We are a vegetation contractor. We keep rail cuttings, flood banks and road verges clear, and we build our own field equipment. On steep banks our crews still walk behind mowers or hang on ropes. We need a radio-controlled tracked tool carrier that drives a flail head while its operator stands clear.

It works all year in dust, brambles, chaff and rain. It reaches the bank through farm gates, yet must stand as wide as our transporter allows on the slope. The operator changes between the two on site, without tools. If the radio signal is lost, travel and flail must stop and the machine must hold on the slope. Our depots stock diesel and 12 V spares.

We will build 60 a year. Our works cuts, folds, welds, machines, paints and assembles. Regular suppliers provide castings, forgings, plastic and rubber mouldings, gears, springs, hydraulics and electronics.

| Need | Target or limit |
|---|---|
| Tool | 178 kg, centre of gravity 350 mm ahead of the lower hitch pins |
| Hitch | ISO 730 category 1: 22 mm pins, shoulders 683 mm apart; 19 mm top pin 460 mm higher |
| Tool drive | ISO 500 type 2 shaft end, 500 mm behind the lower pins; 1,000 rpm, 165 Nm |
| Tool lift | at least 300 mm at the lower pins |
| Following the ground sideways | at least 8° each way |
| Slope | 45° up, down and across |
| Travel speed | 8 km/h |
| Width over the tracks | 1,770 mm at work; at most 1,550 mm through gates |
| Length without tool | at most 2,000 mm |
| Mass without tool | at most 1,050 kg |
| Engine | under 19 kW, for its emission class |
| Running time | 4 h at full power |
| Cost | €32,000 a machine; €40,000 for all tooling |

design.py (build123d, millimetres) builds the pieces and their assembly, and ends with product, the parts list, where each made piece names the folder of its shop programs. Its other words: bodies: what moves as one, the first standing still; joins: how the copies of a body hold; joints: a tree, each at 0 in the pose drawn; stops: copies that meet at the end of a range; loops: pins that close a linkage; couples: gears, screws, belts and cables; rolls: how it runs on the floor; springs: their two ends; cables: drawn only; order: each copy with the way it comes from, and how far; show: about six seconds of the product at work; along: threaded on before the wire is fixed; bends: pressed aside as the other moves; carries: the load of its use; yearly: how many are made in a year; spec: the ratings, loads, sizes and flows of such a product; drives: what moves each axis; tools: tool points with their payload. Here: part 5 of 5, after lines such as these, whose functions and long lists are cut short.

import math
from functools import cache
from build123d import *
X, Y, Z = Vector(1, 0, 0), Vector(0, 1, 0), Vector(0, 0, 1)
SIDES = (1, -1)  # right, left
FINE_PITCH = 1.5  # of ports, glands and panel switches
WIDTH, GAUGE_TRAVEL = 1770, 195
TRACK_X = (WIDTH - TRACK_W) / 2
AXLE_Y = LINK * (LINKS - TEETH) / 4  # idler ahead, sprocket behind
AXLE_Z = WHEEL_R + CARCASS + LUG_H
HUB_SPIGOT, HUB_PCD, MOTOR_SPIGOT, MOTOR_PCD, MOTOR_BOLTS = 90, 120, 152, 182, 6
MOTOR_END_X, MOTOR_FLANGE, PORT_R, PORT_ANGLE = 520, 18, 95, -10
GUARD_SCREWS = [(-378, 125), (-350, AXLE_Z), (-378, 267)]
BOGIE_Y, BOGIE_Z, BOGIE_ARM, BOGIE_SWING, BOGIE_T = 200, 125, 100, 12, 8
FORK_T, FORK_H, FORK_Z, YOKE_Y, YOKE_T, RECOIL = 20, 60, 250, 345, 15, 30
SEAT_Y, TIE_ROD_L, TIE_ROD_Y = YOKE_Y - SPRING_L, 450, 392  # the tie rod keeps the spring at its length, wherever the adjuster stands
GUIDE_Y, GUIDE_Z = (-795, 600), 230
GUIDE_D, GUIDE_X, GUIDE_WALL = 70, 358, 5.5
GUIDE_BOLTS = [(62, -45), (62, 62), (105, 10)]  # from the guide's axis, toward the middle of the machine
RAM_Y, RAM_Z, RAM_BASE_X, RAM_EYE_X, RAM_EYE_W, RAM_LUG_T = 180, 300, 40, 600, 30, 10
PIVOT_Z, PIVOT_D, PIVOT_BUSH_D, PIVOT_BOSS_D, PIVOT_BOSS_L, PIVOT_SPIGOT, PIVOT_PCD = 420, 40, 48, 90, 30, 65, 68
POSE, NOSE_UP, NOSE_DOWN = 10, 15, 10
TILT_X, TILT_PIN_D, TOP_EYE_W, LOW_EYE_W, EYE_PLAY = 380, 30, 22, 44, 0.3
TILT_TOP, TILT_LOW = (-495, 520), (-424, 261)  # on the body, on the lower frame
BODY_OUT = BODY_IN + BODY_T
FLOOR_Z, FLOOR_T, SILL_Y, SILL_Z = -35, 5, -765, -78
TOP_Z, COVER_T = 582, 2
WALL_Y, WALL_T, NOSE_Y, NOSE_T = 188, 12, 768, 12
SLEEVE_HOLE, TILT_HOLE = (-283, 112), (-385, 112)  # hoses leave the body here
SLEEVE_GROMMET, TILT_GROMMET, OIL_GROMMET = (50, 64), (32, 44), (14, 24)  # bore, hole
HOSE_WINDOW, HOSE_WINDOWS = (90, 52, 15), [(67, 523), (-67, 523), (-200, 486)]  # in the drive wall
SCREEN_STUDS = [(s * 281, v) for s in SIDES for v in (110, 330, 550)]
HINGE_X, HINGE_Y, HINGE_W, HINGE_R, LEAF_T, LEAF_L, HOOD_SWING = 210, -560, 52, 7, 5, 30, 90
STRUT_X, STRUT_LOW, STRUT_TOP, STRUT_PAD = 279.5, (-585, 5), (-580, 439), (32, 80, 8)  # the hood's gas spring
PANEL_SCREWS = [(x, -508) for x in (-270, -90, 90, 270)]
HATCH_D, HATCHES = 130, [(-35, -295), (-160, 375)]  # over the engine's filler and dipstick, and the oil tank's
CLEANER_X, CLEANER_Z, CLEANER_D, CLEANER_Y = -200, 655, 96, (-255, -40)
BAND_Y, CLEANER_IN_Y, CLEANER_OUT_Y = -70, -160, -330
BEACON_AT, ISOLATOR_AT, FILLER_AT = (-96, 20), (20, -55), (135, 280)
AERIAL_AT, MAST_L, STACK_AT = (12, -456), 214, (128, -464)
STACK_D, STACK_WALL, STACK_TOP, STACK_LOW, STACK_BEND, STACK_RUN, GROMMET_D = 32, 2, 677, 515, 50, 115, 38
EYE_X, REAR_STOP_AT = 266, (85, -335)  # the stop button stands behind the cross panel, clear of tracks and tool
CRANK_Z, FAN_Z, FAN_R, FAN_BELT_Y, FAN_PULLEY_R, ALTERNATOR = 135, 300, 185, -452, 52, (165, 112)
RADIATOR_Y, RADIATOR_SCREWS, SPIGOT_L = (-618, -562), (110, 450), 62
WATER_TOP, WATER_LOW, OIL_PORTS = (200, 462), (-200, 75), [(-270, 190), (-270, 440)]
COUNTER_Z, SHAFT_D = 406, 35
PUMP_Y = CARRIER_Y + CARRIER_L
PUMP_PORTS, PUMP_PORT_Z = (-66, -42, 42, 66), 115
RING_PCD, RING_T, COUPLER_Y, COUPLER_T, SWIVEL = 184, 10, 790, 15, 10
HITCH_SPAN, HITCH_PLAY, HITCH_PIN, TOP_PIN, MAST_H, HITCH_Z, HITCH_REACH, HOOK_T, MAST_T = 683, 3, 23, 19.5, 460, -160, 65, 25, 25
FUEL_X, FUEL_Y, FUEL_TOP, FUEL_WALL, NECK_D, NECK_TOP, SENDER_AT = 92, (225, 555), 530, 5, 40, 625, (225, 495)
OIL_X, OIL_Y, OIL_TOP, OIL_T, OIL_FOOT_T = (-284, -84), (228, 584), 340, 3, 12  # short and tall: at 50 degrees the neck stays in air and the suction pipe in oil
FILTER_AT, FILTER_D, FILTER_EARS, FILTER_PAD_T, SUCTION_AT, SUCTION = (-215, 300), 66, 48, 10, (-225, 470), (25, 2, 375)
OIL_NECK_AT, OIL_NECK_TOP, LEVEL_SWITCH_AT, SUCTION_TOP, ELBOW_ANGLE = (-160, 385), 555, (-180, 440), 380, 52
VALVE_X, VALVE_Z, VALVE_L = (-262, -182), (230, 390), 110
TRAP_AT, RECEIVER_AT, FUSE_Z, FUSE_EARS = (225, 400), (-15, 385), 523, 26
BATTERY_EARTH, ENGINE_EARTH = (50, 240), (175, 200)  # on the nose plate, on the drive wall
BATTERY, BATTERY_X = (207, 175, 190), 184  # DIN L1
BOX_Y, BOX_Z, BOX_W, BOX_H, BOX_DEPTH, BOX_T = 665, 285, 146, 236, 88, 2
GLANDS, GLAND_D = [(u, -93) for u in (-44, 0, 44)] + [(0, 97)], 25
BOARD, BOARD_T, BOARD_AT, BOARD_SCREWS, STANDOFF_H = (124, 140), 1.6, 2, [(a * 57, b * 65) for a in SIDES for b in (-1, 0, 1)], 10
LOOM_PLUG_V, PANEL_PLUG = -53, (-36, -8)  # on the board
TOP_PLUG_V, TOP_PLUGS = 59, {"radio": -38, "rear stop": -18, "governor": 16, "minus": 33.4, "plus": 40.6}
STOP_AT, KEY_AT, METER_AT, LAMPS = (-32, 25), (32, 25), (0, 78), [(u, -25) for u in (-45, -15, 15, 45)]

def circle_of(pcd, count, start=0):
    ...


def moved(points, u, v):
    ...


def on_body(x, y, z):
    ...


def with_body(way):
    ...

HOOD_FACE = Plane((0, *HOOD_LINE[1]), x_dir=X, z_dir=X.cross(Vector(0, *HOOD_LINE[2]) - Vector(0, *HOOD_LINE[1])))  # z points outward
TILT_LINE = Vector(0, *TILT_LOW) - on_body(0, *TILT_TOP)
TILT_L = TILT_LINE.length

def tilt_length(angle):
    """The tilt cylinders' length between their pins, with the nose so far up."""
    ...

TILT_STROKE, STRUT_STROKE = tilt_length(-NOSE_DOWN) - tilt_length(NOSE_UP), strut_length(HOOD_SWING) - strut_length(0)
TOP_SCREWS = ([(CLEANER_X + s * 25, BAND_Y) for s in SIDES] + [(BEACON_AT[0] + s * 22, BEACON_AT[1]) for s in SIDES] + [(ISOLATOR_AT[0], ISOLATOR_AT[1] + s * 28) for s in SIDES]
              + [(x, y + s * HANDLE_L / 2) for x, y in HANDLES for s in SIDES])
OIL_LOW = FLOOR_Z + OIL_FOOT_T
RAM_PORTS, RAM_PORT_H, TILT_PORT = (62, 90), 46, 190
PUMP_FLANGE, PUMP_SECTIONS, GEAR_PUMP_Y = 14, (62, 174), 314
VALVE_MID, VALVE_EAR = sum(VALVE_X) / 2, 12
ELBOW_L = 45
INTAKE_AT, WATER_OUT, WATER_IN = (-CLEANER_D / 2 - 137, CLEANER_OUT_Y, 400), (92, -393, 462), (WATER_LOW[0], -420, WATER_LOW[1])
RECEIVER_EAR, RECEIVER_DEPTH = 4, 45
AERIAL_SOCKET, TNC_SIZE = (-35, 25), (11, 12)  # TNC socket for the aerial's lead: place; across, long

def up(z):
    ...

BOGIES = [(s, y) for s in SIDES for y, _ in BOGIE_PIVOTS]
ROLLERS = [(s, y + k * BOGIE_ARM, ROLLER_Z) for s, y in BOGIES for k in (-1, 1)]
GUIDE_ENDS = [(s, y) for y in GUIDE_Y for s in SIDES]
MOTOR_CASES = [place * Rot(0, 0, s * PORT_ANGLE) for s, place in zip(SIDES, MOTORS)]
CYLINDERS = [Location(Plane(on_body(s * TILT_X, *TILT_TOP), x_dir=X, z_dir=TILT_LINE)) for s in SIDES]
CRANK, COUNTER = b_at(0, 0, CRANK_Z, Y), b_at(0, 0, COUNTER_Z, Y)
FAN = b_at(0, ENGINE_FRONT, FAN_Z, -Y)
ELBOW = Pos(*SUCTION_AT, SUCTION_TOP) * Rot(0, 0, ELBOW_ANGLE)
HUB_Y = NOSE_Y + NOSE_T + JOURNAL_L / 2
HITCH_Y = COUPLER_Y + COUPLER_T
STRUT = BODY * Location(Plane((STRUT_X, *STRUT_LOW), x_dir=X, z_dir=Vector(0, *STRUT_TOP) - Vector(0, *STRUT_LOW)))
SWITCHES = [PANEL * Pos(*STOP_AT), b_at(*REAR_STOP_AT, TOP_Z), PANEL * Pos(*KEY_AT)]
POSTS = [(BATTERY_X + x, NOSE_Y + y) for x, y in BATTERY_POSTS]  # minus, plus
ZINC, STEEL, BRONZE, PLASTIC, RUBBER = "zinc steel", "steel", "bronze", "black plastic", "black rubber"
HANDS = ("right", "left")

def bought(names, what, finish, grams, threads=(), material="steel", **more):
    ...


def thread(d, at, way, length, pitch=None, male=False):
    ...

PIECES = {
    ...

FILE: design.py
    **bought("Switch nut", "panel nut M22 x 1.5", PLASTIC, 3, [thread(22, (0, 0, 0), Z, 5, FINE_PITCH)], "PA6"),
    **bought("Hour meter", "snap-in hour meter 52 mm, 12 V", PLASTIC, 60, material="ABS"),
    **bought("Warning lamp", "snap-in LED lamp 12 mm, 12 V", "#c0281e plastic", 5, material="PC"),
    **bought("Gland", "cable gland M25 x 1.5 with multi-hole insert", PLASTIC, 18, [thread(GLAND_D, (0, 0, 0), -Z, 10, FINE_PITCH, male=True)], "PA6"),
    **bought("Gland nut", "lock nut M25 x 1.5", PLASTIC, 3, [thread(GLAND_D, (0, 0, 0), Z, 5, FINE_PITCH)], "PA6"),
}

# ---------------------------------------------------------------- the product: bodies, joins and joints

def share(k, names, count=1):
    """The k-th lot of so many copies of each piece, counted from 0."""
    return [f"{name}-{k * count + i + 1}" for name in names.split(", ") for i in range(count)]


def one(name, k=0):
    return share(k, name)[0]


def every(names, count=1):
    return share(0, names, count)


def joined(how, first, others):
    return [[first, other, how] for other in others]


def wheel_body(kind, k):
    return share(k, f"{kind} bearing outer, {kind} circlip, {kind} seal", 2)


def axle_body(kind, k):
    return share(k, f"{kind} shaft") + share(k, f"{kind} bearing inner, {kind} bolt", 2)


def side_bracket(k):
    return one(f"{HANDS[k].title()} bracket")


BODIES = {
    "lower frame": every("Lower side", 2),
    "body": (every("Floor, Fan wall, Fan ring, Drive wall, Nose plate, Rear bar, Lift bar, Tilt bar, Engine, Fan spindle, Fan belt, Shroud, Radiator, Oil cooler, Silencer, Heat shield, Pump belt, "
                   "Pump carrier, Carrier circlip, Pump, Clutch coil, Clutch bolt, PTO belt, Journal, Retaining ring, Fuel tank, Fuel sender, Filler cap, Fuel filter, Oil tank shell, Oil tank tray, "
                   "Suction pipe, Filter pad, Drain boss, Drain plug, Journal nipple, Battery fuse, Supply fuse, Box gasket, Stack flange, Strut pin, "
                   "Oil baffle, Oil neck, Breather cap, Suction elbow, Switch boss, Level switch, Pump tensioner, PTO tensioner, PTO housing, PTO circlip, PTO seal, "
                   "Oil filter, Valve block, Accumulator, Battery, Battery strap, Receiver, Control box, Controller board, Control panel, Key switch, Hour meter, Service lid, "
                   "Cross panel, Aerial mast, Aerial head, Aerial nut, Grommet, Intake stack, Rain cap, Top cover, Air cleaner, Cleaner elbow, Cleaner band, Beacon, Isolator, Nose cover, Exhaust cover, Engine cover")
             + every("Body side, Pivot seat, Pivot bush, Tilt spacer, Tilt ball, Tilt bar bolt, Fan bolt, Silencer bolt, Shield screw, Carrier bearing outer, Pump bolt, PTO bearing outer, Shaft guard, Stop pin, Stop washer, Stop bolt, Tank strap, "
                     "Fuel filter bolt, Oil tank end, Oil tank foot, Oil filter screw, Valve bolt, Battery screw, Receiver screw, Box end, Stop button, Hatch, Handle, Lifting eye, Tank cover, Fixed leaf, Hood catch, "
                     "Sleeve grommet, Tilt grommet, Cooler grommet, Fan guard, Cooler seal, Tensioner bolt, Stop lock washer, Fuse screw, Earth lug, Earth bolt, Stack stud, Stack nut", 2)
             + every("Engine mount, Mount bolt, Engine bolt, Shroud bolt, Radiator bolt, Oil cooler bolt, Carrier washer, Carrier bolt, Unit bolt, Shaft guard screw, Journal bolt, Ring bolt, Tank strap screw, "
                     "Oil tank bolt, Warning lamp, Panel screw, Hinge screw, Catch screw, Guard post, Fan guard bolt, Shroud nut, Unit lock washer", 4)
             + every("Edge trim", len(HOSE_WINDOWS)) + every("Gland, Gland nut", len(GLANDS)) + every("Standoff, Board screw", len(BOARD_SCREWS)) + every("Lid screw", 8) + every("Fitting screw", len(TOP_SCREWS))
             + every("Switch nut", len(SWITCHES)) + every("Skirt screw", 12) + every("Cover screw", 20) + share(0, "Tilt washer") + share(2, "Tilt washer")),
    "crank": every("Crankshaft, Belt pulley, Pulley key, Pulley washer, Pulley lock washer, Pulley bolt"),
    "fan": every("Fan"),
    "countershaft": every("Countershaft, Pump shaft, Clutch rotor") + every("Carrier bearing inner", 2) + share(1, "Belt pulley, Pulley key, Pulley washer, Pulley lock washer, Pulley bolt") + share(2, "Pulley key"),
    "pto": every("PTO shaft, PTO pulley, PTO spacer") + every("PTO bearing inner", 2) + share(2, "Pulley washer, Pulley lock washer, Pulley bolt") + share(3, "Pulley key"),
    "coupler": every("Coupler hub, Coupler plate, Coupler rib, Mast lug") + every("Coupler bush, Hook, Hook bolt", 2),
    "strut rod": every("Strut rod"),
    "strut tube": every("Strut tube"),
    "hood": every("Hood, Screen, Screen mesh, Strut pad, Strut end, Strut screw") + every("Hood cheek, Moving leaf", 2) + every("Screen stud, Screen nut", len(SCREEN_STUDS)) + share(1, "Hinge screw", 4) + every("Hinge nut", 4),
}
# Welds are MAG fillets, a = 0.7 of the thinner plate; the hood, the box and the oil tank are TIG-welded.
JOINS = [
    *joined("weld", "Belly plate-1", every("Cross tube", 2) + every("Tower brace")), *joined("weld", "Cross tube-2", every("Ram anchor", 2)),
    *joined("weld", "Floor-1", every("Fan wall, Drive wall, Nose plate")), *joined("weld", "Fan wall-1", every("Fan ring, Rear bar")), ["Drive wall-1", "Lift bar-1", "weld"],
    *joined("weld", "Coupler plate-1", every("Coupler hub, Coupler rib, Mast lug") + every("Hook", 2)), *joined("weld", "Coupler rib-1", every("Hook", 2)), *joined("press", "Coupler hub-1", every("Coupler bush", 2)),
    *joined("weld", "Oil tank shell-1", every("Oil tank tray, Suction pipe, Filter pad, Oil neck, Switch boss") + every("Oil tank end", 2)), *joined("weld", "Oil tank tray-1", every("Drain boss, Oil baffle") + every("Oil tank end, Oil tank foot", 2)),
    *joined("weld", "Control box-1", every("Box end", 2)), *joined("press", "Control box-1", every("Standoff", len(BOARD_SCREWS))),
    *joined("snap", "Control panel-1", every("Hour meter") + every("Warning lamp", len(LAMPS))),
    *joined("weld", "Hood-1", every("Hood cheek", 2)), ["Hood cheek-1", "Strut pad-1", "weld"], *joined("press", "Hood-1", every("Screen stud", len(SCREEN_STUDS))),
    *joined("press", "Countershaft-1", every("Carrier bearing inner", 2)), *joined("press", "Pump carrier-1", every("Carrier bearing outer", 2)), ["Pump carrier-1", "Carrier circlip-1", "snap"],
    ["Fuel tank-1", "Fuel sender-1", "press"], ["Cleaner band-1", "Air cleaner-1", "clamp"], ["Battery fuse-1", "Battery-1", "clamp"], ["Suction elbow-1", "Suction pipe-1", "crimp"],
    *joined("press", "PTO shaft-1", every("PTO bearing inner", 2)), *joined("press", "PTO housing-1", every("PTO bearing outer", 2) + every("PTO seal")), ["PTO housing-1", "PTO circlip-1", "snap"],
    *joined("snap", "Top cover-1", every("Hatch", len(HATCHES))),
    *joined("snap", "Fan wall-1", every("Cooler grommet", 2)), *joined("snap", "Drive wall-1", every("Edge trim", len(HOSE_WINDOWS))), *joined("glue", "Shroud-1", every("Cooler seal", 2)),
    ["Intake stack-1", "Stack flange-1", "weld"], ["Intake stack-1", "Grommet-1", "press"], ["Rain cap-1", "Intake stack-1", "clamp"], *joined("press", "Cross panel-1", every("Stack stud", 2)),
]


def joint(name, kind, on, at, axis, moves=None, **more):
    return {"name": name, "type": kind, "on": on, "moves": moves or name, "at": list(at), "axis": list(axis), **more}


def stop(name, at, *between):
    return {"joint": name, "at": at, "between": list(between)}


AHEAD, ABOVE = with_body(Y), with_body(Z)
JOINTS = [
    joint("tilt", "hinge", "lower frame", (0, 0, PIVOT_Z), X, "body", range=[-NOSE_DOWN - POSE, NOSE_UP - POSE]),
    joint("pto", "hinge", "body", CRANK.position, AHEAD),
    joint("countershaft", "hinge", "body", COUNTER.position, AHEAD),
    joint("crank", "hinge", "body", CRANK.position, AHEAD),
    joint("fan", "hinge", "body", FAN.position, AHEAD),
    joint("swivel", "hinge", "body", on_body(0, HUB_Y, CRANK_Z), AHEAD, "coupler", range=[-SWIVEL, SWIVEL], holds_by="load"),
    joint("hood", "hinge", "body", on_body(0, HINGE_Y, TOP_Z + HINGE_R), -X, range=[0, HOOD_SWING], holds_by=["Strut tube-1", "Strut rod-1"]),
    joint("strut rod", "hinge", "body", STRUT.position, X),
    joint("strut tube", "slide", "strut rod", STRUT.position, STRUT.z_axis.direction, range=[0, STRUT_STROKE]),
]
STOPS = [stop("swivel", s * SWIVEL, "Coupler plate-1", "Stop pin-1") for s in SIDES] + [stop("hood", 0, "Hood-1", "Hood catch-1"), stop("hood", HOOD_SWING, "Strut tube-1", "Strut rod-1")]
# The engine drives the countershaft, and the clutch, drawn engaged, the PTO; the chain is listed from the PTO back
COUPLES = [
    {"follows": "countershaft", "drive": "pto", "between": ["Clutch rotor-1", "PTO pulley-1"], "belt": "PTO belt-1"},
    {"follows": "crank", "drive": "countershaft", "between": every("Belt pulley", 2), "belt": "Pump belt-1"},
    {"follows": "fan", "drive": "crank", "between": ["Fan-1", "Crankshaft-1"], "belt": "Fan belt-1"},
]
# The tilt is rated for both cylinders, of which one is named; its brake and those of the gauge rams are lock valves
DRIVES = [
    {"joint": "tilt", "by": every("Tilt barrel, Tilt rod"), "rated": 4000, "peak": 8000, "speed": 6, "brake": True},
    {"joint": "pto", "by": every("Engine, Crankshaft"), "rated": 165, "peak": 200, "speed": 6000},
]
LOOPS, SPRINGS = [{"between": ["strut tube", "hood"], "at": list(on_body(STRUT_X, *STRUT_TOP)), "axis": list(X)}], []

for k, (hand, s) in enumerate(zip(HANDS, SIDES)):
    track, fork, idler, sprocket, barrel, rod = (f"{hand} {name}" for name in ("track", "fork", "idler", "sprocket", "tilt barrel", "tilt rod"))
    BODIES |= {
        track: (share(k, "Inner plate, Outer plate, Roof, Spring web, Front pad, Front bracket, End plate, Socket, Bracket cheek, Slide bar, Rear bar bolt, Front bar bolt, Motor, Sprocket guard, "
                         "Adjuster barrel, Adjuster piston, Tie rod, Tension nut, Yoke nut, Recoil spring, Track, Ram rod") + [side_bracket(k)] + share(k + 2, "Socket, Slide bar, Ram bolt, Ram nut")
                + share(k, "Fork web, Stop bar, Ram lug, End plate bolt, Adjuster bolt, Bogie pin, Bogie nipple, Bogie washer, Bogie bolt", 2) + share(k, "Motor bolt", MOTOR_BOLTS)
                + share(k, "Guard screw", len(GUARD_SCREWS))),
        sprocket: share(k, "Motor hub, Sprocket") + share(k, "Sprocket lock washer, Sprocket bolt", MOTOR_BOLTS),
        fork: share(k, "Yoke, Spring guide") + share(k, "Fork arm", 2) + axle_body("Idler", k),
        idler: share(k, "Idler") + wheel_body("Idler", k),
        barrel: share(k, "Tilt barrel"),
        rod: share(k, "Tilt rod"),
    }
    JOINS += [
        *joined("weld", one("Lower side", k), every("Cross tube", 2) + every("Belly plate, Tower brace") + share(k, "Trunnion, Pivot boss")),
        *joined("weld", one("Inner plate", k), share(k, "Roof, Spring web, Front pad") + share(k, "Fork web, Stop bar, Ram lug", 2)),
        *joined("weld", one("Outer plate", k), share(k, "Roof, Spring web") + share(k, "Fork web, Stop bar", 2)),
        *joined("weld", one("Front pad", k), [one("Socket", k + 2), one("Front bracket", k)]),
        *joined("weld", one("End plate", k), [one("Socket", k), side_bracket(k)]), *joined("weld", one("Bracket cheek", k), [one("Socket", k), side_bracket(k)]),
        *joined("weld", one("Yoke", k), share(k, "Fork arm", 2) + share(k, "Spring guide")),
        *joined("weld", one("Body side", k), every("Floor, Fan wall, Drive wall, Nose plate, Rear bar, Lift bar") + share(k, "Pivot seat")), [*share(k, "Pivot seat, Pivot bush"), "press"],
        *joined("snap", one("Body side", k), share(k, "Sleeve grommet, Tilt grommet")),
    ]
    JOINTS += [
        joint(f"{hand} gauge", "slide", "lower frame", (s * GUIDE_X, GUIDE_Y[0], GUIDE_Z), s * X, track, range=[-GAUGE_TRAVEL, 0]),
        joint(sprocket, "hinge", track, (s * TRACK_X, -AXLE_Y, AXLE_Z), -X),
        joint(fork, "slide", track, (s * TRACK_X, YOKE_Y, FORK_Z), Y, range=[-RECOIL, 0]),
        joint(idler, "hinge", fork, (s * TRACK_X, AXLE_Y, AXLE_Z), -X),
        joint(barrel, "hinge", "body", CYLINDERS[k].position, X),
        joint(rod, "slide", barrel, CYLINDERS[k].position, TILT_LINE.normalized(), range=[tilt_length(NOSE_UP) - TILT_L, tilt_length(-NOSE_DOWN) - TILT_L]),
    ]
    STOPS += [stop(f"{hand} gauge", at, *share(k, "Ram rod, Ram barrel")) for at in (-GAUGE_TRAVEL, 0)]
    STOPS += [stop(fork, 0, *share(k, "Yoke, Tension nut")), stop(fork, -RECOIL, *share(k, "Spring guide, Adjuster piston"))]
    LOOPS.append({"between": [rod, "lower frame"], "at": [s * TILT_X, *TILT_LOW], "axis": list(X)})
    COUPLES.append({"follows": idler, "drive": sprocket, "between": share(k, "Idler, Sprocket"), "belt": one("Track", k)})
    SPRINGS.append({"copy": one("Recoil spring", k), "from": [track, [s * TRACK_X, SEAT_Y, FORK_Z]], "to": [fork, [s * TRACK_X, YOKE_Y, FORK_Z]]})
    # The motor gives its rated torque at 250 bar and its peak at 280; the ram pulls with its rated force at 140 bar and its peak at 200
    DRIVES += [{"joint": sprocket, "by": share(k, "Motor, Motor hub"), "rated": 900, "peak": 1000, "speed": 790, "brake": True},
               {"joint": f"{hand} gauge", "by": share(k, "Ram barrel, Ram rod"), "rated": 20000, "peak": 29000, "speed": 40, "brake": True}]

for k in range(len(GUIDE_ENDS)):
    JOINS += [[one("Guide tube", k // 2), one("Guide lug", k), "weld"], *joined("press", one("Guide tube", k // 2), share(k, "Guide bush, Wiper bush")), [*share(k, "Wiper bush, Wiper"), "press"]]

for k, (s, y) in enumerate(BOGIES):
    bogie = f"bogie {k + 1}"
    BODIES[bogie] = share(k, "Bogie tube") + share(k, "Bogie plate, Bogie bush, Bogie seal", 2) + axle_body("Wheel", 2 * k) + axle_body("Wheel", 2 * k + 1)
    JOINS += joined("weld", one("Bogie tube", k), share(k, "Bogie plate", 2)) + joined("press", one("Bogie tube", k), share(k, "Bogie bush, Bogie seal", 2))
    JOINTS.append(joint(bogie, "hinge", f"{HANDS[k // 2]} track", (s * TRACK_X, y, BOGIE_Z), X, range=[-BOGIE_SWING, BOGIE_SWING], holds_by="load"))
    STOPS += [stop(bogie, e * BOGIE_SWING, one("Bogie plate", 2 * k), one("Stop bar", k)) for e in SIDES]

for k, (s, y, z) in enumerate(ROLLERS):
    BODIES[f"roller {k + 1}"] = share(k, "Roller") + wheel_body("Wheel", k)
    JOINTS.append(joint(f"roller {k + 1}", "hinge", f"bogie {k // 2 + 1}", (s * TRACK_X, y, z), -X))

for wheel, kind, count in (("Roller", "Wheel", len(ROLLERS)), ("Idler", "Idler", len(SIDES))):
    for k in range(count):
        JOINS += joined("press", one(f"{kind} shaft", k), share(k, f"{kind} bearing inner", 2)) + joined("press", one(wheel, k), share(k, f"{kind} bearing outer, {kind} seal", 2))
        JOINS += joined("snap", one(wheel, k), share(k, f"{kind} circlip", 2))


# ---------------------------------------------------------------- the product: order of assembly

def put(names, *moves):
    """A step that brings copies in; the moves lead from their place outward."""
    names = [names] if isinstance(names, str) else names
    if len(moves) == 1:
        return {"put": names, "from": list(moves[0].normalized()), "travel": round(moves[0].length)}
    return {"put": names, "path": [list(move) for move in moves]} if moves else {"put": names}


def group(name, steps, *moves):
    """Built aside, then brought in as one."""
    return [{"group": name, "steps": steps}, put(f"@{name}", *moves)]


def wound(name):  # an endless track or belt is laid over its wheels with the idler, tensioner or alternator let back
    return {"put": [name], "in_place": "wound"}


def pairwise_in(names, k, travel, way=X):
    """The k-th pair of each piece, one copy from each side."""
    return [put(one(name, 2 * k + i), e * way * travel) for name in names.split(", ") for i, e in enumerate(SIDES)]


def wheel_steps(wheel, kind, k):
    rings = f"{kind} bearing inner, {kind} bearing outer"
    return [put(one(wheel, k)), put(one(f"{kind} circlip", 2 * k + 1), -X * 25), put(share(2 * k + 1, rings), X * 120), put(one(f"{kind} shaft", k), X * 130),
            put(share(2 * k, rings), X * 45), put(one(f"{kind} circlip", 2 * k), X * 25), *pairwise_in(f"{kind} seal", k, 20)]


def bogie_steps(k):
    steps = [put(one("Bogie tube", k)), *pairwise_in("Bogie plate", k, 80), *pairwise_in("Bogie bush, Bogie seal", k, 40)]
    for i in (2 * k, 2 * k + 1):
        steps += group(f"roller {i + 1}", wheel_steps("Roller", "Wheel", i), -Z * 150) + pairwise_in("Wheel bolt", i, 40)
    return steps


def track_steps(k):
    hand, outward = HANDS[k], SIDES[k] * X
    frame = [put(one("Inner plate", k)), put(share(k, "Spring web") + share(k, "Fork web, Stop bar", 2), outward * 250), put(one("Roof", k), Z * 50), put(one("Outer plate", k), outward * 50),
             put(share(k, "Ram lug", 2) + share(k, "Front pad"), -outward * 100), put([one("Socket", k + 2), one("Front bracket", k)], -outward * 100)]
    end = [put(one("End plate", k)), put([one("Socket", k), side_bracket(k)], -outward * 100), put(one("Bracket cheek", k), -outward * 50)]
    fork = [put(one("Yoke", k)), *pairwise_in("Fork arm", k, 50), put(one("Spring guide", k), -Y * 440), put(one("Recoil spring", k), -Y * 490),  # the pack is closed in a press
            *group(f"{hand} adjuster", [put(share(k, "Adjuster barrel, Adjuster piston")), put(one("Tie rod", k), Y * 50)], -Y * 490), put(one("Tension nut", k), Y * 240), put(one("Yoke nut", k), Y * 240),
            *group(f"{hand} idler", wheel_steps("Idler", "Idler", k), Y * 250), *pairwise_in("Idler bolt", k, 50)]
    return [
        *group(f"{hand} track frame", frame), *group(f"{hand} end plate", end, -outward * 150), put(share(k, "End plate bolt", 2), -outward * 100),
        put(share(k, "Motor, Motor hub"), -outward * 250), put(share(k, "Motor bolt", MOTOR_BOLTS), outward * 250),
        put(one("Sprocket", k), outward * 40, -Y * 400), *[put(share(k, name, MOTOR_BOLTS), outward * 150) for name in ("Sprocket lock washer", "Sprocket bolt")],
        put(share(k, "Slide bar") + share(k + 2, "Slide bar"), -outward * 150), put(one("Rear bar bolt", k), outward * 50, Z * 200), put(one("Front bar bolt", k), outward * 55, Y * 200),
        *[step for i in (2 * k, 2 * k + 1) for step in group(f"bogie {i + 1}", bogie_steps(i), -Z * 200)],
        put(share(k, "Bogie pin", 2), -outward * 260), put(share(k, "Bogie washer", 2), outward * 20), put(share(k, "Bogie bolt", 2), outward * 40), put(share(k, "Bogie nipple", 2), -outward * 20),
        *group(f"{hand} fork", fork, Y * 950), put(share(k, "Adjuster bolt", 2), -Y * 140, outward * 200),
        wound(one("Track", k)), put(one("Sprocket guard", k), outward * 30), put(share(k, "Guard screw", len(GUARD_SCREWS)), outward * 30),
    ]


def guide_steps(k):
    return [put(one("Guide tube", k)), *pairwise_in("Guide lug", k, 80), *pairwise_in("Guide bush", k, 200), *pairwise_in("Wiper bush, Wiper", k, 60),
            put(share(k, "Guide nipple", 2), Y * math.copysign(30, -GUIDE_Y[k]))]


def each_side(names, count, travel):
    return [put(share(k, names, count), s * X * travel) for k, s in enumerate(SIDES)]


LOWER_FRAME = [put(every("Cross tube", 2)), put("Belly plate-1", Z * 150), put(every("Tower brace") + every("Ram anchor", 2), Z * 200), *pairwise_in("Lower side, Trunnion, Pivot boss", 0, 60)]
UPPER_FRAME = [put("Floor-1"), put(every("Fan wall, Drive wall"), ABOVE * 100), put(every("Fan ring, Nose plate"), AHEAD * 50, ABOVE * 700), put(every("Rear bar, Lift bar"), ABOVE * 100),
               *pairwise_in("Body side", 0, 50), *[put(one("Pivot seat", k), -s * X * 30, ABOVE * 700) for k, s in enumerate(SIDES)], *pairwise_in("Pivot bush", 0, 60),
               *pairwise_in("Sleeve grommet, Tilt grommet", 0, 30), put(every("Cooler grommet", 2), -AHEAD * 300),
               put(every("Edge trim", len(HOSE_WINDOWS)), -AHEAD * 60, ABOVE * 200), put(every("Guard post", 4), AHEAD * 80, ABOVE * 700)]
DROP = ABOVE * 700
PTO_RINGS, END_SET = "PTO bearing inner, PTO bearing outer", ("Pulley washer", "Pulley lock washer", "Pulley bolt")
PTO_LINE = [
    *group("pto housing", [put("PTO housing-1"), put(share(0, PTO_RINGS), AHEAD * 110), put("PTO shaft-1", AHEAD * 200), put(share(1, PTO_RINGS), AHEAD * 130),
                           put("PTO circlip-1", AHEAD * 110), put("PTO seal-1", AHEAD * 110), put("PTO spacer-1", -AHEAD * 80), put("Pulley key-4", X * 30)], AHEAD * 110, DROP),
    *[put(every(name, 4), AHEAD * 110, DROP) for name in ("Unit lock washer", "Unit bolt")],
    put("PTO pulley-1", -AHEAD * 80, DROP), *[put(one(name, 2), -AHEAD * 90, DROP) for name in END_SET],
    put("Journal-1", AHEAD * 60), put(every("Journal bolt", 4), -AHEAD * 80, DROP),
]
ENGINE_LINE = [
    put(every("Engine mount", 4), DROP), put(every("Mount bolt", 4), -ABOVE * 60),
    *group("engine", [put(every("Engine, Crankshaft")), put("Pulley key-1", X * 300), put("Belt pulley-1", AHEAD * 80), put("Pulley washer-1", AHEAD * 20),
                      put("Pulley lock washer-1", AHEAD * 20), put("Pulley bolt-1", AHEAD * 40), put("Pump tensioner-1", AHEAD * 80), put("Tensioner bolt-1", AHEAD * 80)], ABOVE * 800),
    put(every("Engine bolt", 4), DROP), put(every("Fan spindle, Fan"), -AHEAD * 350), put(every("Fan bolt", 2), -AHEAD * 350), wound("Fan belt-1"),
    *[put(one("Fan guard", k), s * X * 45, DROP) for k, s in enumerate(SIDES)], *[put(share(k, "Fan guard bolt", 2), AHEAD * 12, s * X * 90, DROP) for k, s in enumerate(SIDES)],
    *group("carrier", [put("Pump carrier-1"), put(share(0, "Carrier bearing inner, Carrier bearing outer"), AHEAD * 130), put("Countershaft-1", AHEAD * 300),
                       put(share(1, "Carrier bearing inner, Carrier bearing outer"), AHEAD * 50), put("Carrier circlip-1", AHEAD * 30)], AHEAD * 250, ABOVE * 300),
    put(every("Carrier washer", 4), -AHEAD * 60, DROP), put(every("Carrier bolt", 4), -AHEAD * 60, DROP),
    put("Pulley key-3", X * 30, DROP), put(every("Clutch rotor, Clutch coil"), -AHEAD * 161, DROP), put("Clutch bolt-1", -AHEAD * 60, DROP),
    put("PTO tensioner-1", -AHEAD * 5.5, X * 90, -AHEAD * 25, DROP), put("Tensioner bolt-2", -AHEAD * 65, X * 60, DROP), wound("PTO belt-1"),
    put("Pulley key-2", X * 8, -AHEAD * 15, DROP), put("Belt pulley-2", -AHEAD * 70, DROP), *[put(one(name, 1), -AHEAD * 40, DROP) for name in END_SET], wound("Pump belt-1"),
    put("Silencer-1", X * 250), put(every("Silencer bolt", 2), ABOVE * 300), put("Heat shield-1", ABOVE * 200), put(every("Shield screw", 2), ABOVE * 200),
    put("Shroud-1", -AHEAD * 300), put(every("Shroud bolt", 4), -AHEAD * 300), put(every("Shroud nut", 4), AHEAD * 70, DROP),
    put(every("Cooler seal", 2), -AHEAD * 300), put("Radiator-1", -AHEAD * 300), *each_side("Radiator bolt", 2, 80),
    put("Oil cooler-1", -AHEAD * 200), put(every("Oil cooler bolt", 4), -AHEAD * 200),
]
OIL_TANK = [put("Oil tank tray-1"), put(every("Oil tank end", 2) + every("Oil baffle"), ABOVE * 400), put("Oil tank shell-1", -X * 250), put(every("Oil tank foot", 2) + every("Drain boss"), -ABOVE * 30),
            put(every("Suction pipe, Filter pad, Oil neck, Switch boss"), ABOVE * 400), put("Drain plug-1", -ABOVE * 30), put(every("Oil filter, Level switch, Suction elbow, Breather cap"), ABOVE * 400),
            put(every("Oil filter screw", 2), ABOVE * 100)]
CONTROL_BOX = [put("Control box-1"), put(every("Box end", 2), -X * 100), put(every("Standoff", len(BOARD_SCREWS)), X * 20), put(every("Gland", len(GLANDS)), X * 20),
               put(every("Gland nut", len(GLANDS)), -X * 100), put("Controller board-1", -X * 100), put(every("Board screw", len(BOARD_SCREWS)), -X * 100)]
CONTROL_PANEL = [put("Control panel-1"), put(every("Stop button, Key switch, Hour meter") + every("Warning lamp", len(LAMPS)), -X * 60), put(["Switch nut-1", "Switch nut-3"], X * 60)]
FRONT_BAY = [
    put("Battery-1", DROP), put(every("Battery strap, Battery fuse"), DROP), put("Battery screw-1", DROP), put("Battery screw-2", -AHEAD * 30, DROP),
    *group("fuel tank", [put("Fuel tank-1"), put("Fuel sender-1", ABOVE * 600)], DROP), put(every("Tank strap", 2), DROP),
    put(["Tank strap screw-1", "Tank strap screw-3"], DROP), put(["Tank strap screw-2", "Tank strap screw-4"], -X * 30, DROP),
    *[put(name, DROP) for name in every("Shaft guard", 2)], put(every("Shaft guard screw", 4), DROP),
]
SUPPLIES = [
    put(every("Earth lug", 2) + every("Supply fuse"), -AHEAD * 30, DROP), put(every("Earth bolt, Fuse screw", 2), -AHEAD * 40, DROP),
    *group("valves", [put("Valve block-1"), put("Accumulator-1", -AHEAD * 30)], -AHEAD * 30, DROP), put(every("Valve bolt", 2), -AHEAD * 40, -X * 150),
    put("Fuel filter-1", -AHEAD * 30, DROP), put(every("Fuel filter bolt", 2), -AHEAD * 40, DROP),
    put(every("Pump, Pump shaft"), AHEAD * 60, ABOVE * 300), *[put(one("Pump bolt", k), AHEAD * 32, s * X * 25, ABOVE * 300) for k, s in enumerate(SIDES)],
    put("Receiver-1", -AHEAD * 30, DROP), put(every("Receiver screw", 2), -AHEAD * 30, DROP),
    *group("control box", CONTROL_BOX, -X * 150), put("Box gasket-1", -X * 30), *group("control panel", CONTROL_PANEL, -X * 80), put("Service lid-1", X * 30), *each_side("Lid screw", 4, 30),
]
CROSS_PANEL = [put("Cross panel-1"), put(every("Aerial mast, Aerial head"), ABOVE * 30), put("Aerial nut-1", -ABOVE * 30), put(every("Stack stud", 2), ABOVE * 30),
               *group("stack", [put("Intake stack-1"), put("Stack flange-1", ABOVE * 150)], -ABOVE * 150), put(every("Stack nut", 2), -ABOVE * 30), put("Grommet-1", ABOVE * 150), put("Rain cap-1", ABOVE * 80)]
TOP_COVER = [put("Top cover-1"), *group("air cleaner", [put(every("Air cleaner, Cleaner elbow")), put("Cleaner band-1", AHEAD * 60)], ABOVE * 100),
             put(every("Beacon, Isolator") + every("Handle, Hatch", 2) + ["Stop button-2"], ABOVE * 100), put(every("Fitting screw", len(TOP_SCREWS)) + ["Switch nut-2"], -ABOVE * 80)]
HOOD_STEPS = [put("Hood-1"), *pairwise_in("Hood cheek", 0, 30), put("Strut pad-1", AHEAD * 60), put(every("Screen stud", len(SCREEN_STUDS)), with_body(HOOD_FACE.z_dir) * 30),
              *[put(name, with_body(HOOD_FACE.z_dir) * -15, AHEAD * 250) for name in ("Screen mesh-1", "Screen-1")], put(every("Screen nut", len(SCREEN_STUDS)), with_body(HOOD_FACE.z_dir) * -250),
              *[put(share(k, "Fixed leaf, Moving leaf"), ABOVE * 30) for k in (0, 1)], put(share(1, "Hinge screw", 4), ABOVE * 30), put(every("Hinge nut", 4), -ABOVE * 30, AHEAD * 100)]
COUPLER = [put("Coupler plate-1"), put(every("Coupler hub, Mast lug") + every("Hook", 2), AHEAD * 100), put("Coupler rib-1", AHEAD * 100),
           *pairwise_in("Coupler bush", 0, 40, AHEAD), put(every("Hook bolt", 2), AHEAD * 80)]
COVERS = [
    put("Tilt bar-1", X * 800), *group("cross panel", CROSS_PANEL, ABOVE * 150), put(every("Panel screw", len(PANEL_SCREWS)), ABOVE * 30),
    *group("top cover", TOP_COVER, ABOVE * 150), put(every("Lifting eye", 2) + every("Filler cap"), ABOVE * 80), put("Nose cover-1", ABOVE * 150), *each_side("Skirt screw", 6, 30),
    put(["Exhaust cover-1", "Tank cover-1"], X * 120), put(["Engine cover-1", "Tank cover-2"], -X * 120), *each_side("Cover screw", 10, 30),
    put(every("Hood catch", 2), ABOVE * 30, -AHEAD * 200), put(every("Catch screw", 4), -ABOVE * 60),
    put(every("Strut tube, Strut rod, Strut end"), -AHEAD * 300), put("Strut pin-1", -X * 30, -AHEAD * 300),
    *group("hood", HOOD_STEPS, ABOVE * 700), put(every("Hinge screw", 4), ABOVE * 30), put("Strut screw-1", X * 30),
    put(every("Stop pin", 2), AHEAD * 50), *group("coupler", COUPLER, AHEAD * 150), *[put(every(name, 2), AHEAD * 100) for name in ("Stop washer", "Stop lock washer", "Stop bolt")],
    *group("ring", [put("Retaining ring-1"), put("Journal nipple-1", AHEAD * 100)], AHEAD * 100), put(every("Ring bolt", 4), AHEAD * 120),
]
ORDER = [
    *group("lower frame", LOWER_FRAME), *group("rear guide", guide_steps(0), -Y * 200), *group("front guide", guide_steps(1), Y * 200),
    *[put(share(k, name, len(GUIDE_BOLTS)), s * X * 60) for k, (s, _) in enumerate(GUIDE_ENDS) for name in ("Guide lock washer", "Guide bolt")],
    *[put(share(k, "Ram barrel, Ram rod"), s * X * 400) for k, s in enumerate(SIDES)], put(every("Ram bolt", 2), -Y * 100, Z * 300), put(every("Ram nut", 2), Y * 50, Z * 300),
    *[step for k, s in enumerate(SIDES) for step in group(f"{HANDS[k]} track", track_steps(k), s * X * 500)],
    put(share(1, "Ram bolt", 2), -Y * 100, Z * 300), put(share(1, "Ram nut", 2), Y * 50, Z * 300),
    *group("body", [*group("upper frame", UPPER_FRAME), *PTO_LINE, *group("oil tank", OIL_TANK, DROP), put(every("Oil tank bolt", 4), -ABOVE * 60), *FRONT_BAY, *ENGINE_LINE, *SUPPLIES, *COVERS], Z * 300),
    *pairwise_in("Pivot pin", 0, 120), *each_side("Keeper bolt", 3, 40), *pairwise_in("Pivot nipple", 0, 20), *pairwise_in("Tilt spacer", 0, 120),
    *[put(share(k, "Tilt barrel, Tilt ball, Tilt rod"), s * X * 70, Z * 800) for k, s in enumerate(SIDES)], *each_side("Tilt washer", 2, 20), *pairwise_in("Tilt bolt", 0, 40), *pairwise_in("Tilt bar bolt", 0, 80),
]


# ---------------------------------------------------------------- the product
# Hose ends, clamps and the ties that hold hoses and looms every 250 mm are not drawn

RED = "#b3261e plastic"
LEAD_D, CABLE_BEND = 4, 3.3  # the bends' radius, in diameters


def cable(d, *corners, finish=RUBBER):
    """A hose or cable with rounded corners: (x, y, z) in the body, or (link, x, y, z) on another link."""
    links = [c[0] if len(c) == 4 else "body" for c in corners]
    spots = [Vector(c[1:]) if len(c) == 4 else on_body(*c) for c in corners]
    ways = [(b - a).normalized() for a, b in zip(spots, spots[1:])]
    through = [(links[0], spots[0], ways[0])]
    for link, spot, a, b in zip(links[1:], spots[1:], ways, ways[1:]):
        leg = CABLE_BEND * d * math.tan(math.radians(a.get_angle(b)) / 2)
        through += [(link, spot - a * leg, a), (link, spot + b * leg, b)]
    through.append((links[-1], spots[-1], ways[-1]))
    return {"d": d, "finish": finish, "through": [[link, list(spot), list(way)] for link, spot, way in through]}


def in_box(x, u, v):
    return x, BOX_Y - u, BOX_Z + v


def loom(gland, trunk, tails):
    """Up to nine two-core leads of 1 mm2 side by side, from the board through a gland and along a trunk; then each takes its own way."""
    plug, at = (GLANDS[gland][0], BOARD_AT + LOOM_PLUG_V), GLANDS[gland]
    trunk = [in_box(BOARD_X, *plug), in_box(BOARD_X - 30, *plug), in_box(BOARD_X - 30, *at), in_box(trunk[0], *at), *trunk[1:]]
    shifts = [Vector(k % 3 - 1, k // 3 - 1, (k + k // 3) % 3 - 1) * (LEAD_D + 0.1) for k in range(len(tails))]
    return [cable(LEAD_D, (BOARD_X, *tuple(Vector(trunk[0]) + shift)[1:]), *[tuple(Vector(p) + shift) for p in trunk[1:]], *tail) for shift, tail in zip(shifts, tails)]


def top_lead(plug, d, angle, turn, *tail, finish=RUBBER):
    """A cable from a plug at the board's top through its hole in the top gland; it turns off at that x."""
    at, hole = (TOP_PLUGS[plug], BOARD_AT + TOP_PLUG_V), moved(circle_of(16 - d, 1, angle), *GLANDS[3])[0]
    return cable(d, in_box(BOARD_X, *at), in_box(BOARD_X - 32, *at), in_box(BOARD_X - 32, *hole), in_box(turn, *hole), *tail, finish=finish)


def panel_lead(k, at, r):
    """A lead from the panel's plug round a loop to the side of a switch, lamp or meter."""
    u, v = PANEL_PLUG[0] + 3.1 * (k - 3), BOARD_AT + PANEL_PLUG[1]
    low = -62 - 3.2 * k
    return cable(3, in_box(BOARD_X, u, v), in_box(LID_X, u, v), in_box(LID_X, u, low), in_box(LID_X - 22, at[0], low), in_box(LID_X - 22, at[0], at[1] - r))


def service_hose(s, port, lane, low):
    """From a port under the valve block to a lane along the right or left side of the engine."""
    x, y = port
    if s < 0:
        return [(x, y, VALVE_Z[0]), (x, y, low), (-lane, -40, low)]
    across = y / 2 - 22  # between the flywheel housing and the PTO pulley
    return [(x, y, VALVE_Z[0]), (x, y, 150), (-150, across, low - 55), (150, across, low - 55), (lane, -40, low)]


BOARD_X, SLEEVE_X, SLEEVE_D = BOX_DEPTH - BODY_OUT - STANDOFF_H - BOARD_T, 275, SLEEVE_GROMMET[0]
PORT_Y, PORT_Z = PUMP_Y + PUMP_SECTIONS[0] + 12, COUNTER_Z + PUMP_PORT_Z
ISOLATOR_Z, STARTER, POST_Z = TOP_Z - 40, (150, -106, 237), FLOOR_Z + BATTERY[2] - 3
OIL_PORT_Y, WATER_PORT_Y, FILTER_Z = RADIATOR_Y[0] + 28, RADIATOR_Y[1] + SPIGOT_L, OIL_TOP + FILTER_PAD_T + 35
LANE_X, LANE_Z = HOSE_WINDOWS[2]
LID_X, SLEEVE_BEND = BOARD_X - 47, 155  # the leads behind the control panel; the sleeves' bends
HOSES = [
    cable(34, *[tuple((ELBOW * Pos(x, 0, COUNTER_Z - SUCTION_TOP)).position) for x in (ELBOW_L + 35, 155)], (-42, SUCTION_AT[1] + 122, COUNTER_Z)),  # tank to the charge and gear pumps
    cable(14, (-42, 628, 436), (LANE_X, 628, 436), (LANE_X, 430, LANE_Z), (LANE_X, 110, LANE_Z), (LANE_X, 110, VALVE_Z[1])),  # gear pump to valves
    cable(14, (-245, 95, VALVE_Z[1]), (-245, 95, 445), (OIL_PORTS[1][0], -40, OIL_PORTS[1][1]), (OIL_PORTS[1][0], OIL_PORT_Y, OIL_PORTS[1][1])),  # valves to oil cooler
    cable(14, (OIL_PORTS[0][0], OIL_PORT_Y, OIL_PORTS[0][1]), (OIL_PORTS[0][0], -200, OIL_PORTS[0][1]), (-246, -130, 260), (-246, -130, LANE_Z), (LANE_X - 28, 100, LANE_Z), (LANE_X - 28, 400, LANE_Z),
          (FILTER_AT[0], 400, FILTER_Z), (FILTER_AT[0], FILTER_AT[1] + 50, FILTER_Z)),  # oil cooler to filter
    cable(10, (-38, 330, COUNTER_Z), (-125, 330, COUNTER_Z), (-125, 214, FILTER_Z), (FILTER_AT[0], 214, FILTER_Z), (FILTER_AT[0], FILTER_AT[1] - 50, FILTER_Z)),  # pump's case drain
    cable(6, (-215, 85, VALVE_Z[1]), (-215, 85, 425), (-110, -100, 440), (-110, -432, 440), (-110, -432, 380), (-28, -432, FAN_Z + 19)),  # valves to the fan's reversing hub
    cable(32, WATER_OUT, (WATER_TOP[0], WATER_OUT[1], WATER_TOP[1]), (WATER_TOP[0], WATER_PORT_Y, WATER_TOP[1])),
    cable(32, WATER_IN, (WATER_LOW[0], WATER_PORT_Y, WATER_LOW[1])),
    cable(40, (STACK_AT[0], STACK_AT[1] + STACK_RUN, STACK_LOW), (STACK_AT[0], -315, STACK_LOW), (100, CLEANER_IN_Y, 552), (CLEANER_X + 23, CLEANER_IN_Y, 545)),  # stack to air cleaner
    cable(40, (CLEANER_X, CLEANER_OUT_Y, TOP_Z - 25), (CLEANER_X, CLEANER_OUT_Y, 520), (*INTAKE_AT[:2], 437), INTAKE_AT),  # air cleaner to engine
    cable(8, (SENDER_AT[0], SENDER_AT[1] - 12, 544), (SENDER_AT[0], 440, 544), (246, 380, 546), (246, 126, 546), (TRAP_AT[0], 126, 480), (TRAP_AT[0], 126, TRAP_AT[1] + 22)),  # fuel to the filter
    cable(8, (TRAP_AT[0] - 34, 126, 360), (158, 126, 360), (120, -50, 330), (-125, -50, 330), (-125, -200, 230), (-125, -250, 230)),  # filter to the injection pump
    cable(6, (40, -100, 375), (40, -40, 375), (190, 30, 400), (262, 60, 470), (262, 110, 544), (262, SENDER_AT[1], 544), (SENDER_AT[0] + 12, SENDER_AT[1], 544)),  # fuel return
]

for k, (hand, s) in enumerate(zip(HANDS, SIDES)):
    track, (y, z) = f"{hand} track", SLEEVE_HOLE
    port = MOTOR_CASES[k] * Pos(PORT_R, 0, -42)
    exit_, low = on_body(s * SLEEVE_X, y, z), port.position.Z - 5
    HOSES.append({"d": SLEEVE_D, "finish": RUBBER, "through": [  # the motor's two working lines, brake line and drain; with the track drawn in, it passes behind the tilt cylinder and under its pin
        ["body", list(exit_), [s, 0, 0]], ["body", list(exit_ + s * X * 72), [s, 0, 0]], [track, [s * 600, exit_.Y, low + SLEEVE_BEND], [0, 0, -1]],
        [track, list(port.position), [0, -math.cos(math.radians(PORT_ANGLE)), -math.sin(math.radians(PORT_ANGLE))]]]})
    pilot = CYLINDERS[k] * Pos(0, -54, TILT_PORT)
    HOSES.append(cable(6, *service_hose(s, (VALVE_MID + s * 5, 136), 268, 42), (s * 268, TILT_HOLE[0] - 7, 42), *[(s * x, TILT_HOLE[0] - 7, TILT_HOLE[1] + 9) for x in (268, TILT_X)],
                       (f"{hand} tilt barrel", *(pilot * up(110)).position), (f"{hand} tilt barrel", *pilot.position)))  # float: opens the load-holding valve
    for e, x in zip(SIDES, PUMP_PORTS[2:]):
        drop = (-40, -90)[k] - 10 * e  # the right ones keep away from the silencer
        HOSES.append(cable(18, (s * x, PORT_Y, PORT_Z), (s * x, drop + 140, PORT_Z), (s * 212, drop, 470), (s * 212, drop, z + 10 * e), (s * 212, y, z + 10 * e), (s * SLEEVE_X, y, z + 10 * e)))
    for i, e in enumerate(SIDES):
        x = VALVE_MID + s * 22 + e * 7
        HOSES.append(cable(10, *service_hose(s, (x, 88 + 12 * i), 234 + 6 * e, 94 - 12 * i), (s * (234 + 6 * e), y + 14 * e, 94 - 12 * i), (s * SLEEVE_X, y + 14 * e, z - 14)))  # brake, drain
        top = CYLINDERS[k] * Pos(s * e * 10, -42, TILT_PORT)
        HOSES.append(cable(10, *service_hose(s, (x, 112 + 12 * i), 254, 68 - 14 * i), (s * 254, TILT_HOLE[0] + 70, 68 - 14 * i), (s * 254, TILT_HOLE[0] + 8 * e, TILT_HOLE[1] + 6 * e), (s * (TILT_X + e * 10), TILT_HOLE[0] + 8 * e, TILT_HOLE[1] + 6 * e),
                           (f"{hand} tilt barrel", *(top * up(110)).position), (f"{hand} tilt barrel", *top.position)))
        ram_x, lane = s * (RAM_BASE_X + RAM_PORTS[i]), RAM_Y - 114 + 14 * (k - s * i)
        HOSES.append(cable(10, (x, 146, VALVE_Z[0]), (x, 146, FLOOR_Z + 15), *[("lower frame", *p) for p in (
            (x, lane, 325), (x, lane, 225), (ram_x, lane, 225), (ram_x, lane, RAM_Z), (ram_x, RAM_Y - RAM_PORT_H, RAM_Z))]))

COAX_X, COAX_Z = moved([AERIAL_SOCKET], *RECEIVER_AT)[0]
LEADS = [
    cable(10, (*POSTS[1], POST_Z + 26), (*POSTS[1], 225), (82, 560, 270), (82, 328, 270), (82, 328, 541), (100, 250, 541), (100, 140, 541), (8, 48, 541), (8, 3, 480), (8, ISOLATOR_AT[1], 480),
          (8, ISOLATOR_AT[1], ISOLATOR_Z), finish=RED),  # battery fuse to isolator
    cable(10, (26, -62, ISOLATOR_Z), (26, -62, 450), (STARTER[0], -72, 380), (STARTER[0], -72, STARTER[2]), STARTER, finish=RED),
    cable(5, (28, -46, ISOLATOR_Z), (28, -46, 514), (24, 60, 517), (-6, 130, FUSE_Z), (-6, WALL_Y - 22, FUSE_Z), finish=RED),  # isolator to supply fuse
    cable(10, (*POSTS[0], POST_Z), (*POSTS[0], 190), (170, 720, 340), (BATTERY_EARTH[0], NOSE_Y - 5, 340), (BATTERY_EARTH[0], NOSE_Y - 5, BATTERY_EARTH[1] + 36)),  # battery to frame
    cable(10, (ENGINE_EARTH[0] + 36, WALL_Y - 5, ENGINE_EARTH[1]), (250, WALL_Y - 5, ENGINE_EARTH[1]), (250, -10, CRANK_Z + 20), (149, -10, CRANK_Z + 20)),  # frame to engine
    cable(6, (ALTERNATOR[0], -325, CRANK_Z + ALTERNATOR[1]), (ALTERNATOR[0], -280, CRANK_Z + ALTERNATOR[1]), (STARTER[0], -240, STARTER[2]), (STARTER[0], -210, STARTER[2]), finish=RED),
    cable(5, (COAX_X, NOSE_Y - RECEIVER_DEPTH - TNC_SIZE[1], COAX_Z), (COAX_X, 695, COAX_Z), (LANE_X + 10, 660, 465), (LANE_X + 10, 480, 504), (LANE_X + 10, 330, 504), (LANE_X + 32, 240, 496), (LANE_X + 32, 120, 496), (-140, 40, 545), (-110, -70, 545), (-95, -130, 500), (-90, -440, 515), (*AERIAL_AT, 520), (*AERIAL_AT, TOP_Z - 14)),  # coaxial lead from the receiver's socket to the aerial
    top_lead("plus", 5, 65, -160, (-86, 642, 458), (-86, 520, 540), (-86, WALL_Y - 11, 540), (-13, WALL_Y - 11, 538), finish=RED),  # 4 mm2 from the supply fuse
    top_lead("minus", 5, 0, -90, (0, 690, 300), (BATTERY_EARTH[0], 730, BATTERY_EARTH[1] + 30), (BATTERY_EARTH[0], NOSE_Y - 9, BATTERY_EARTH[1])),  # 4 mm2 to the battery's earth bolt
    top_lead("radio", 7, 160, -150, (-150, 745, 386), (RECEIVER_AT[0] - 60, 745, 386)),  # eight cores
    top_lead("rear stop", 5, 240, -128, (-93, 676, 450), (-93, 520, 540), (-93, 100, 540), (-60, -110, 512), (REAR_STOP_AT[0], -270, 510), (*REAR_STOP_AT, 510), (*REAR_STOP_AT, TOP_Z - 42)),  # four cores
    top_lead("governor", 5, 300, -115, (-100, 668, 440), (-100, 520, 540), (-100, 150, 540), (-135, -40, 440), (-162, -100, 330), (-160, -200, 268), (-160, -250, 268)),  # four cores
    *loom(0, [-100, (-100, 709, 250), (62, 640, 290), (62, 520, 310), (62, 290, 310), (84, 225, 320), (84, 225, 522), (84, 165, 522)], [
        [(110, 120, 470), (110, -20, 430), (138, -84, 250), (138, STARTER[1], 250)],  # start relay
        [(100, 150, 470), (84, 172, 440), (84, 172, COUNTER_Z + 12)],  # clutch
        [(60, 130, 545), (-40, 110, 555), (*BEACON_AT, 555), (*BEACON_AT, TOP_Z)],
        [(150, 126, 470), (180, 126, 410), (TRAP_AT[0] - 18, 126, 410)],  # lift pump
        [(84, 110, 494), (-14, 90, 498), (-14, 0, 498), (-20, -70, 440), (-150, -85, 320), (-150, -200, 255), (-150, -250, 255)],  # fuel solenoid
        [(80, 106, 499), (-20, 96, 502), (-20, 0, 502), (-25, -70, 440), (-138, -92, 300), (-135, -125, 195), (-110, -125, 195)],  # oil pressure switch
        [(88, 102, 504), (-8, 84, 507), (-12, -20, 509), (-40, -380, 502), (20, -411, 512), (20, -411, WATER_OUT[2] + 20)],  # coolant sensor
        [(88, 96, 488), (78, -20, 464), (72, -120, 462), (72, -120, 435)],  # glow relay
    ]),
    *loom(1, [-100, (-100, 665, 245), (-70, 610, 290), (-70, 212, 300), (-86, 212, 350), (-86, 212, 522), (-86, 165, 522), (-120, 160, 470)],
          [[(-124, WALL_Y + y, VALVE_Z[0] + z), (VALVE_X[1] + 42, WALL_Y + y, VALVE_Z[0] + z)] for y in (20 - VALVE_L, -VALVE_L / 2, -20) for z in (55, 95, 135)]),
    *loom(2, [-131, (-131, 621, 335)], [
        *[[(x, 600, 370), (x, PUMP_Y + y + 53, 370), (x, PUMP_Y + y + 53, COUNTER_Z + 30), (-108, PUMP_Y + y + 53, COUNTER_Z + 30)] for y, x in zip(PUMP_SECTIONS, (-139, -134))],  # swash plates
        *[[(x, 600, COUNTER_Z - 30), (x, PUMP_Y + y + 53, COUNTER_Z - 30), (-108, PUMP_Y + y + 53, COUNTER_Z - 30)] for y, x in zip(PUMP_SECTIONS, (-129, -124))],
        [(-150, 600, 362), (LEVEL_SWITCH_AT[0], 500, 364), (LEVEL_SWITCH_AT[0], LEVEL_SWITCH_AT[1] + 9, 364)],  # oil level and temperature
        [(0, 660, 335), (70, 585, 340), (75, 572, 500), (SENDER_AT[0], 570, 515), (SENDER_AT[0], 540, 539), (SENDER_AT[0], SENDER_AT[1] + 12, 541)],  # fuel level
    ]),
    # The panel's leads share one plug; their loop lets the panel come a hand's width off the box to be unplugged
    *[panel_lead(k, *part) for k, part in enumerate(sorted([(STOP_AT, 10), (KEY_AT, 10), (METER_AT, 26), *[(at, 6) for at in LAMPS]]))],
]

product = {
    "name": "Radio-controlled tracked tool carrier",
    "yearly": 60,
    "pieces": PIECES,
    "bodies": BODIES,
    "joins": JOINS,
    "joints": JOINTS,
    "stops": STOPS,
    "loops": LOOPS,
    "couples": COUPLES,
    "springs": SPRINGS,
    "bends": [[catch, "Hood-1"] for catch in every("Hood catch", 2)],
    "rolls": {"along": list(Y), "wheels": [[f"{hand} sprocket", one("Sprocket", k)] for k, hand in enumerate(HANDS)]},
    "drives": DRIVES,
    "carries": [{"on": every("Hook", 2), "newtons": 1750}],  # the flail head
    "tools": [{"on": "Coupler plate-1", "at": list(on_body(0, HITCH_Y + HITCH_REACH, CRANK_Z + HITCH_Z)), "payload_kg": 178}],
    # Rail 12 V: battery 50 Ah, its 200 A fuse, the isolator and 25 mm2 cable to the starter and the 40 A alternator; back through the engine's and the battery's earth straps.
    # From the isolator, the 30 A supply fuse and a 4 mm2 core feed plug J4; a second 4 mm2 core takes the minus to the battery's earth bolt.
    # Rail 12 V drives: the board's 25 A fuse and two stop relays in series. Without it the engine stops, the swash plates centre, and the flail's brake, the track brakes and the lock valves shut.
    # Each relay's coil has its own chain: a stop contact of the receiver (plug J8), the panel's stop button (J5) and the rear one (J6). A watchdog breaks both; the controller reads both contacts back.
    # Rail 12 V key: 3 A fuse and key switch, for the relays' coils, the 5 V regulator (0.5 A: controller, CAN, sensors) and, through 1 A, the receiver, the hour meter and the lamps.
    # All outputs switch the plus, in five groups with a 7.5 A fuse each, so a lead that chafes to the frame turns its load off; the leads are of 1 mm2.
    # Loom 0, plug J1: the clutch (4 A), fuel solenoid, lift pump, beacon, start and glow relays; inputs for oil pressure and coolant temperature.
    # Loom 1, plug J2: nine outputs of 1.2 A for the valves of tilt, float, both gauge rams, the brakes and the fan's reversal.
    # Loom 2, plug J3: four PWM outputs for the swash plates of the two track pumps; inputs for fuel level and for oil level and temperature.
    # The board also carries a slope sensor, which keeps the flail low when the machine faces downhill. The board's parts are not drawn.
    "cables": HOSES + LEADS,
    "order": ORDER,
    "show": [
        {"move": {"right gauge": -GAUGE_TRAVEL, "left gauge": -GAUGE_TRAVEL}, "seconds": 1},
        {"move": {"right gauge": 0, "left gauge": 0, "tilt": -POSE - NOSE_DOWN / 2}, "seconds": 1.2},
        {"move": {"roll": 600, "pto": 720, "swivel": SWIVEL}, "seconds": 1.8},
        {"move": {"tilt": NOSE_UP - POSE, "swivel": 0, "roll": 0}, "seconds": 1.1},
        {"move": {"tilt": 0}, "seconds": 0.3},
        {"move": {"hood": 70}, "seconds": 0.7},
    ],
    "spec": {"grams": 1050000, "size": [None, WIDTH, None], "volts": 12, "flows": [
        {"of": "air", "bar": 0, "in": list(on_body(*STACK_AT, STACK_TOP - 5)), "out": list(on_body(STACK_AT[0], STACK_AT[1] + STACK_RUN - 3, STACK_LOW)), "bore": 25},
        {"of": "oil", "bar": 0, "in": list(on_body(*FILTER_AT, OIL_LOW + 30)), "out": list(on_body(*SUCTION_AT, SUCTION_TOP - 3)), "bore": 19},
    ]},
}
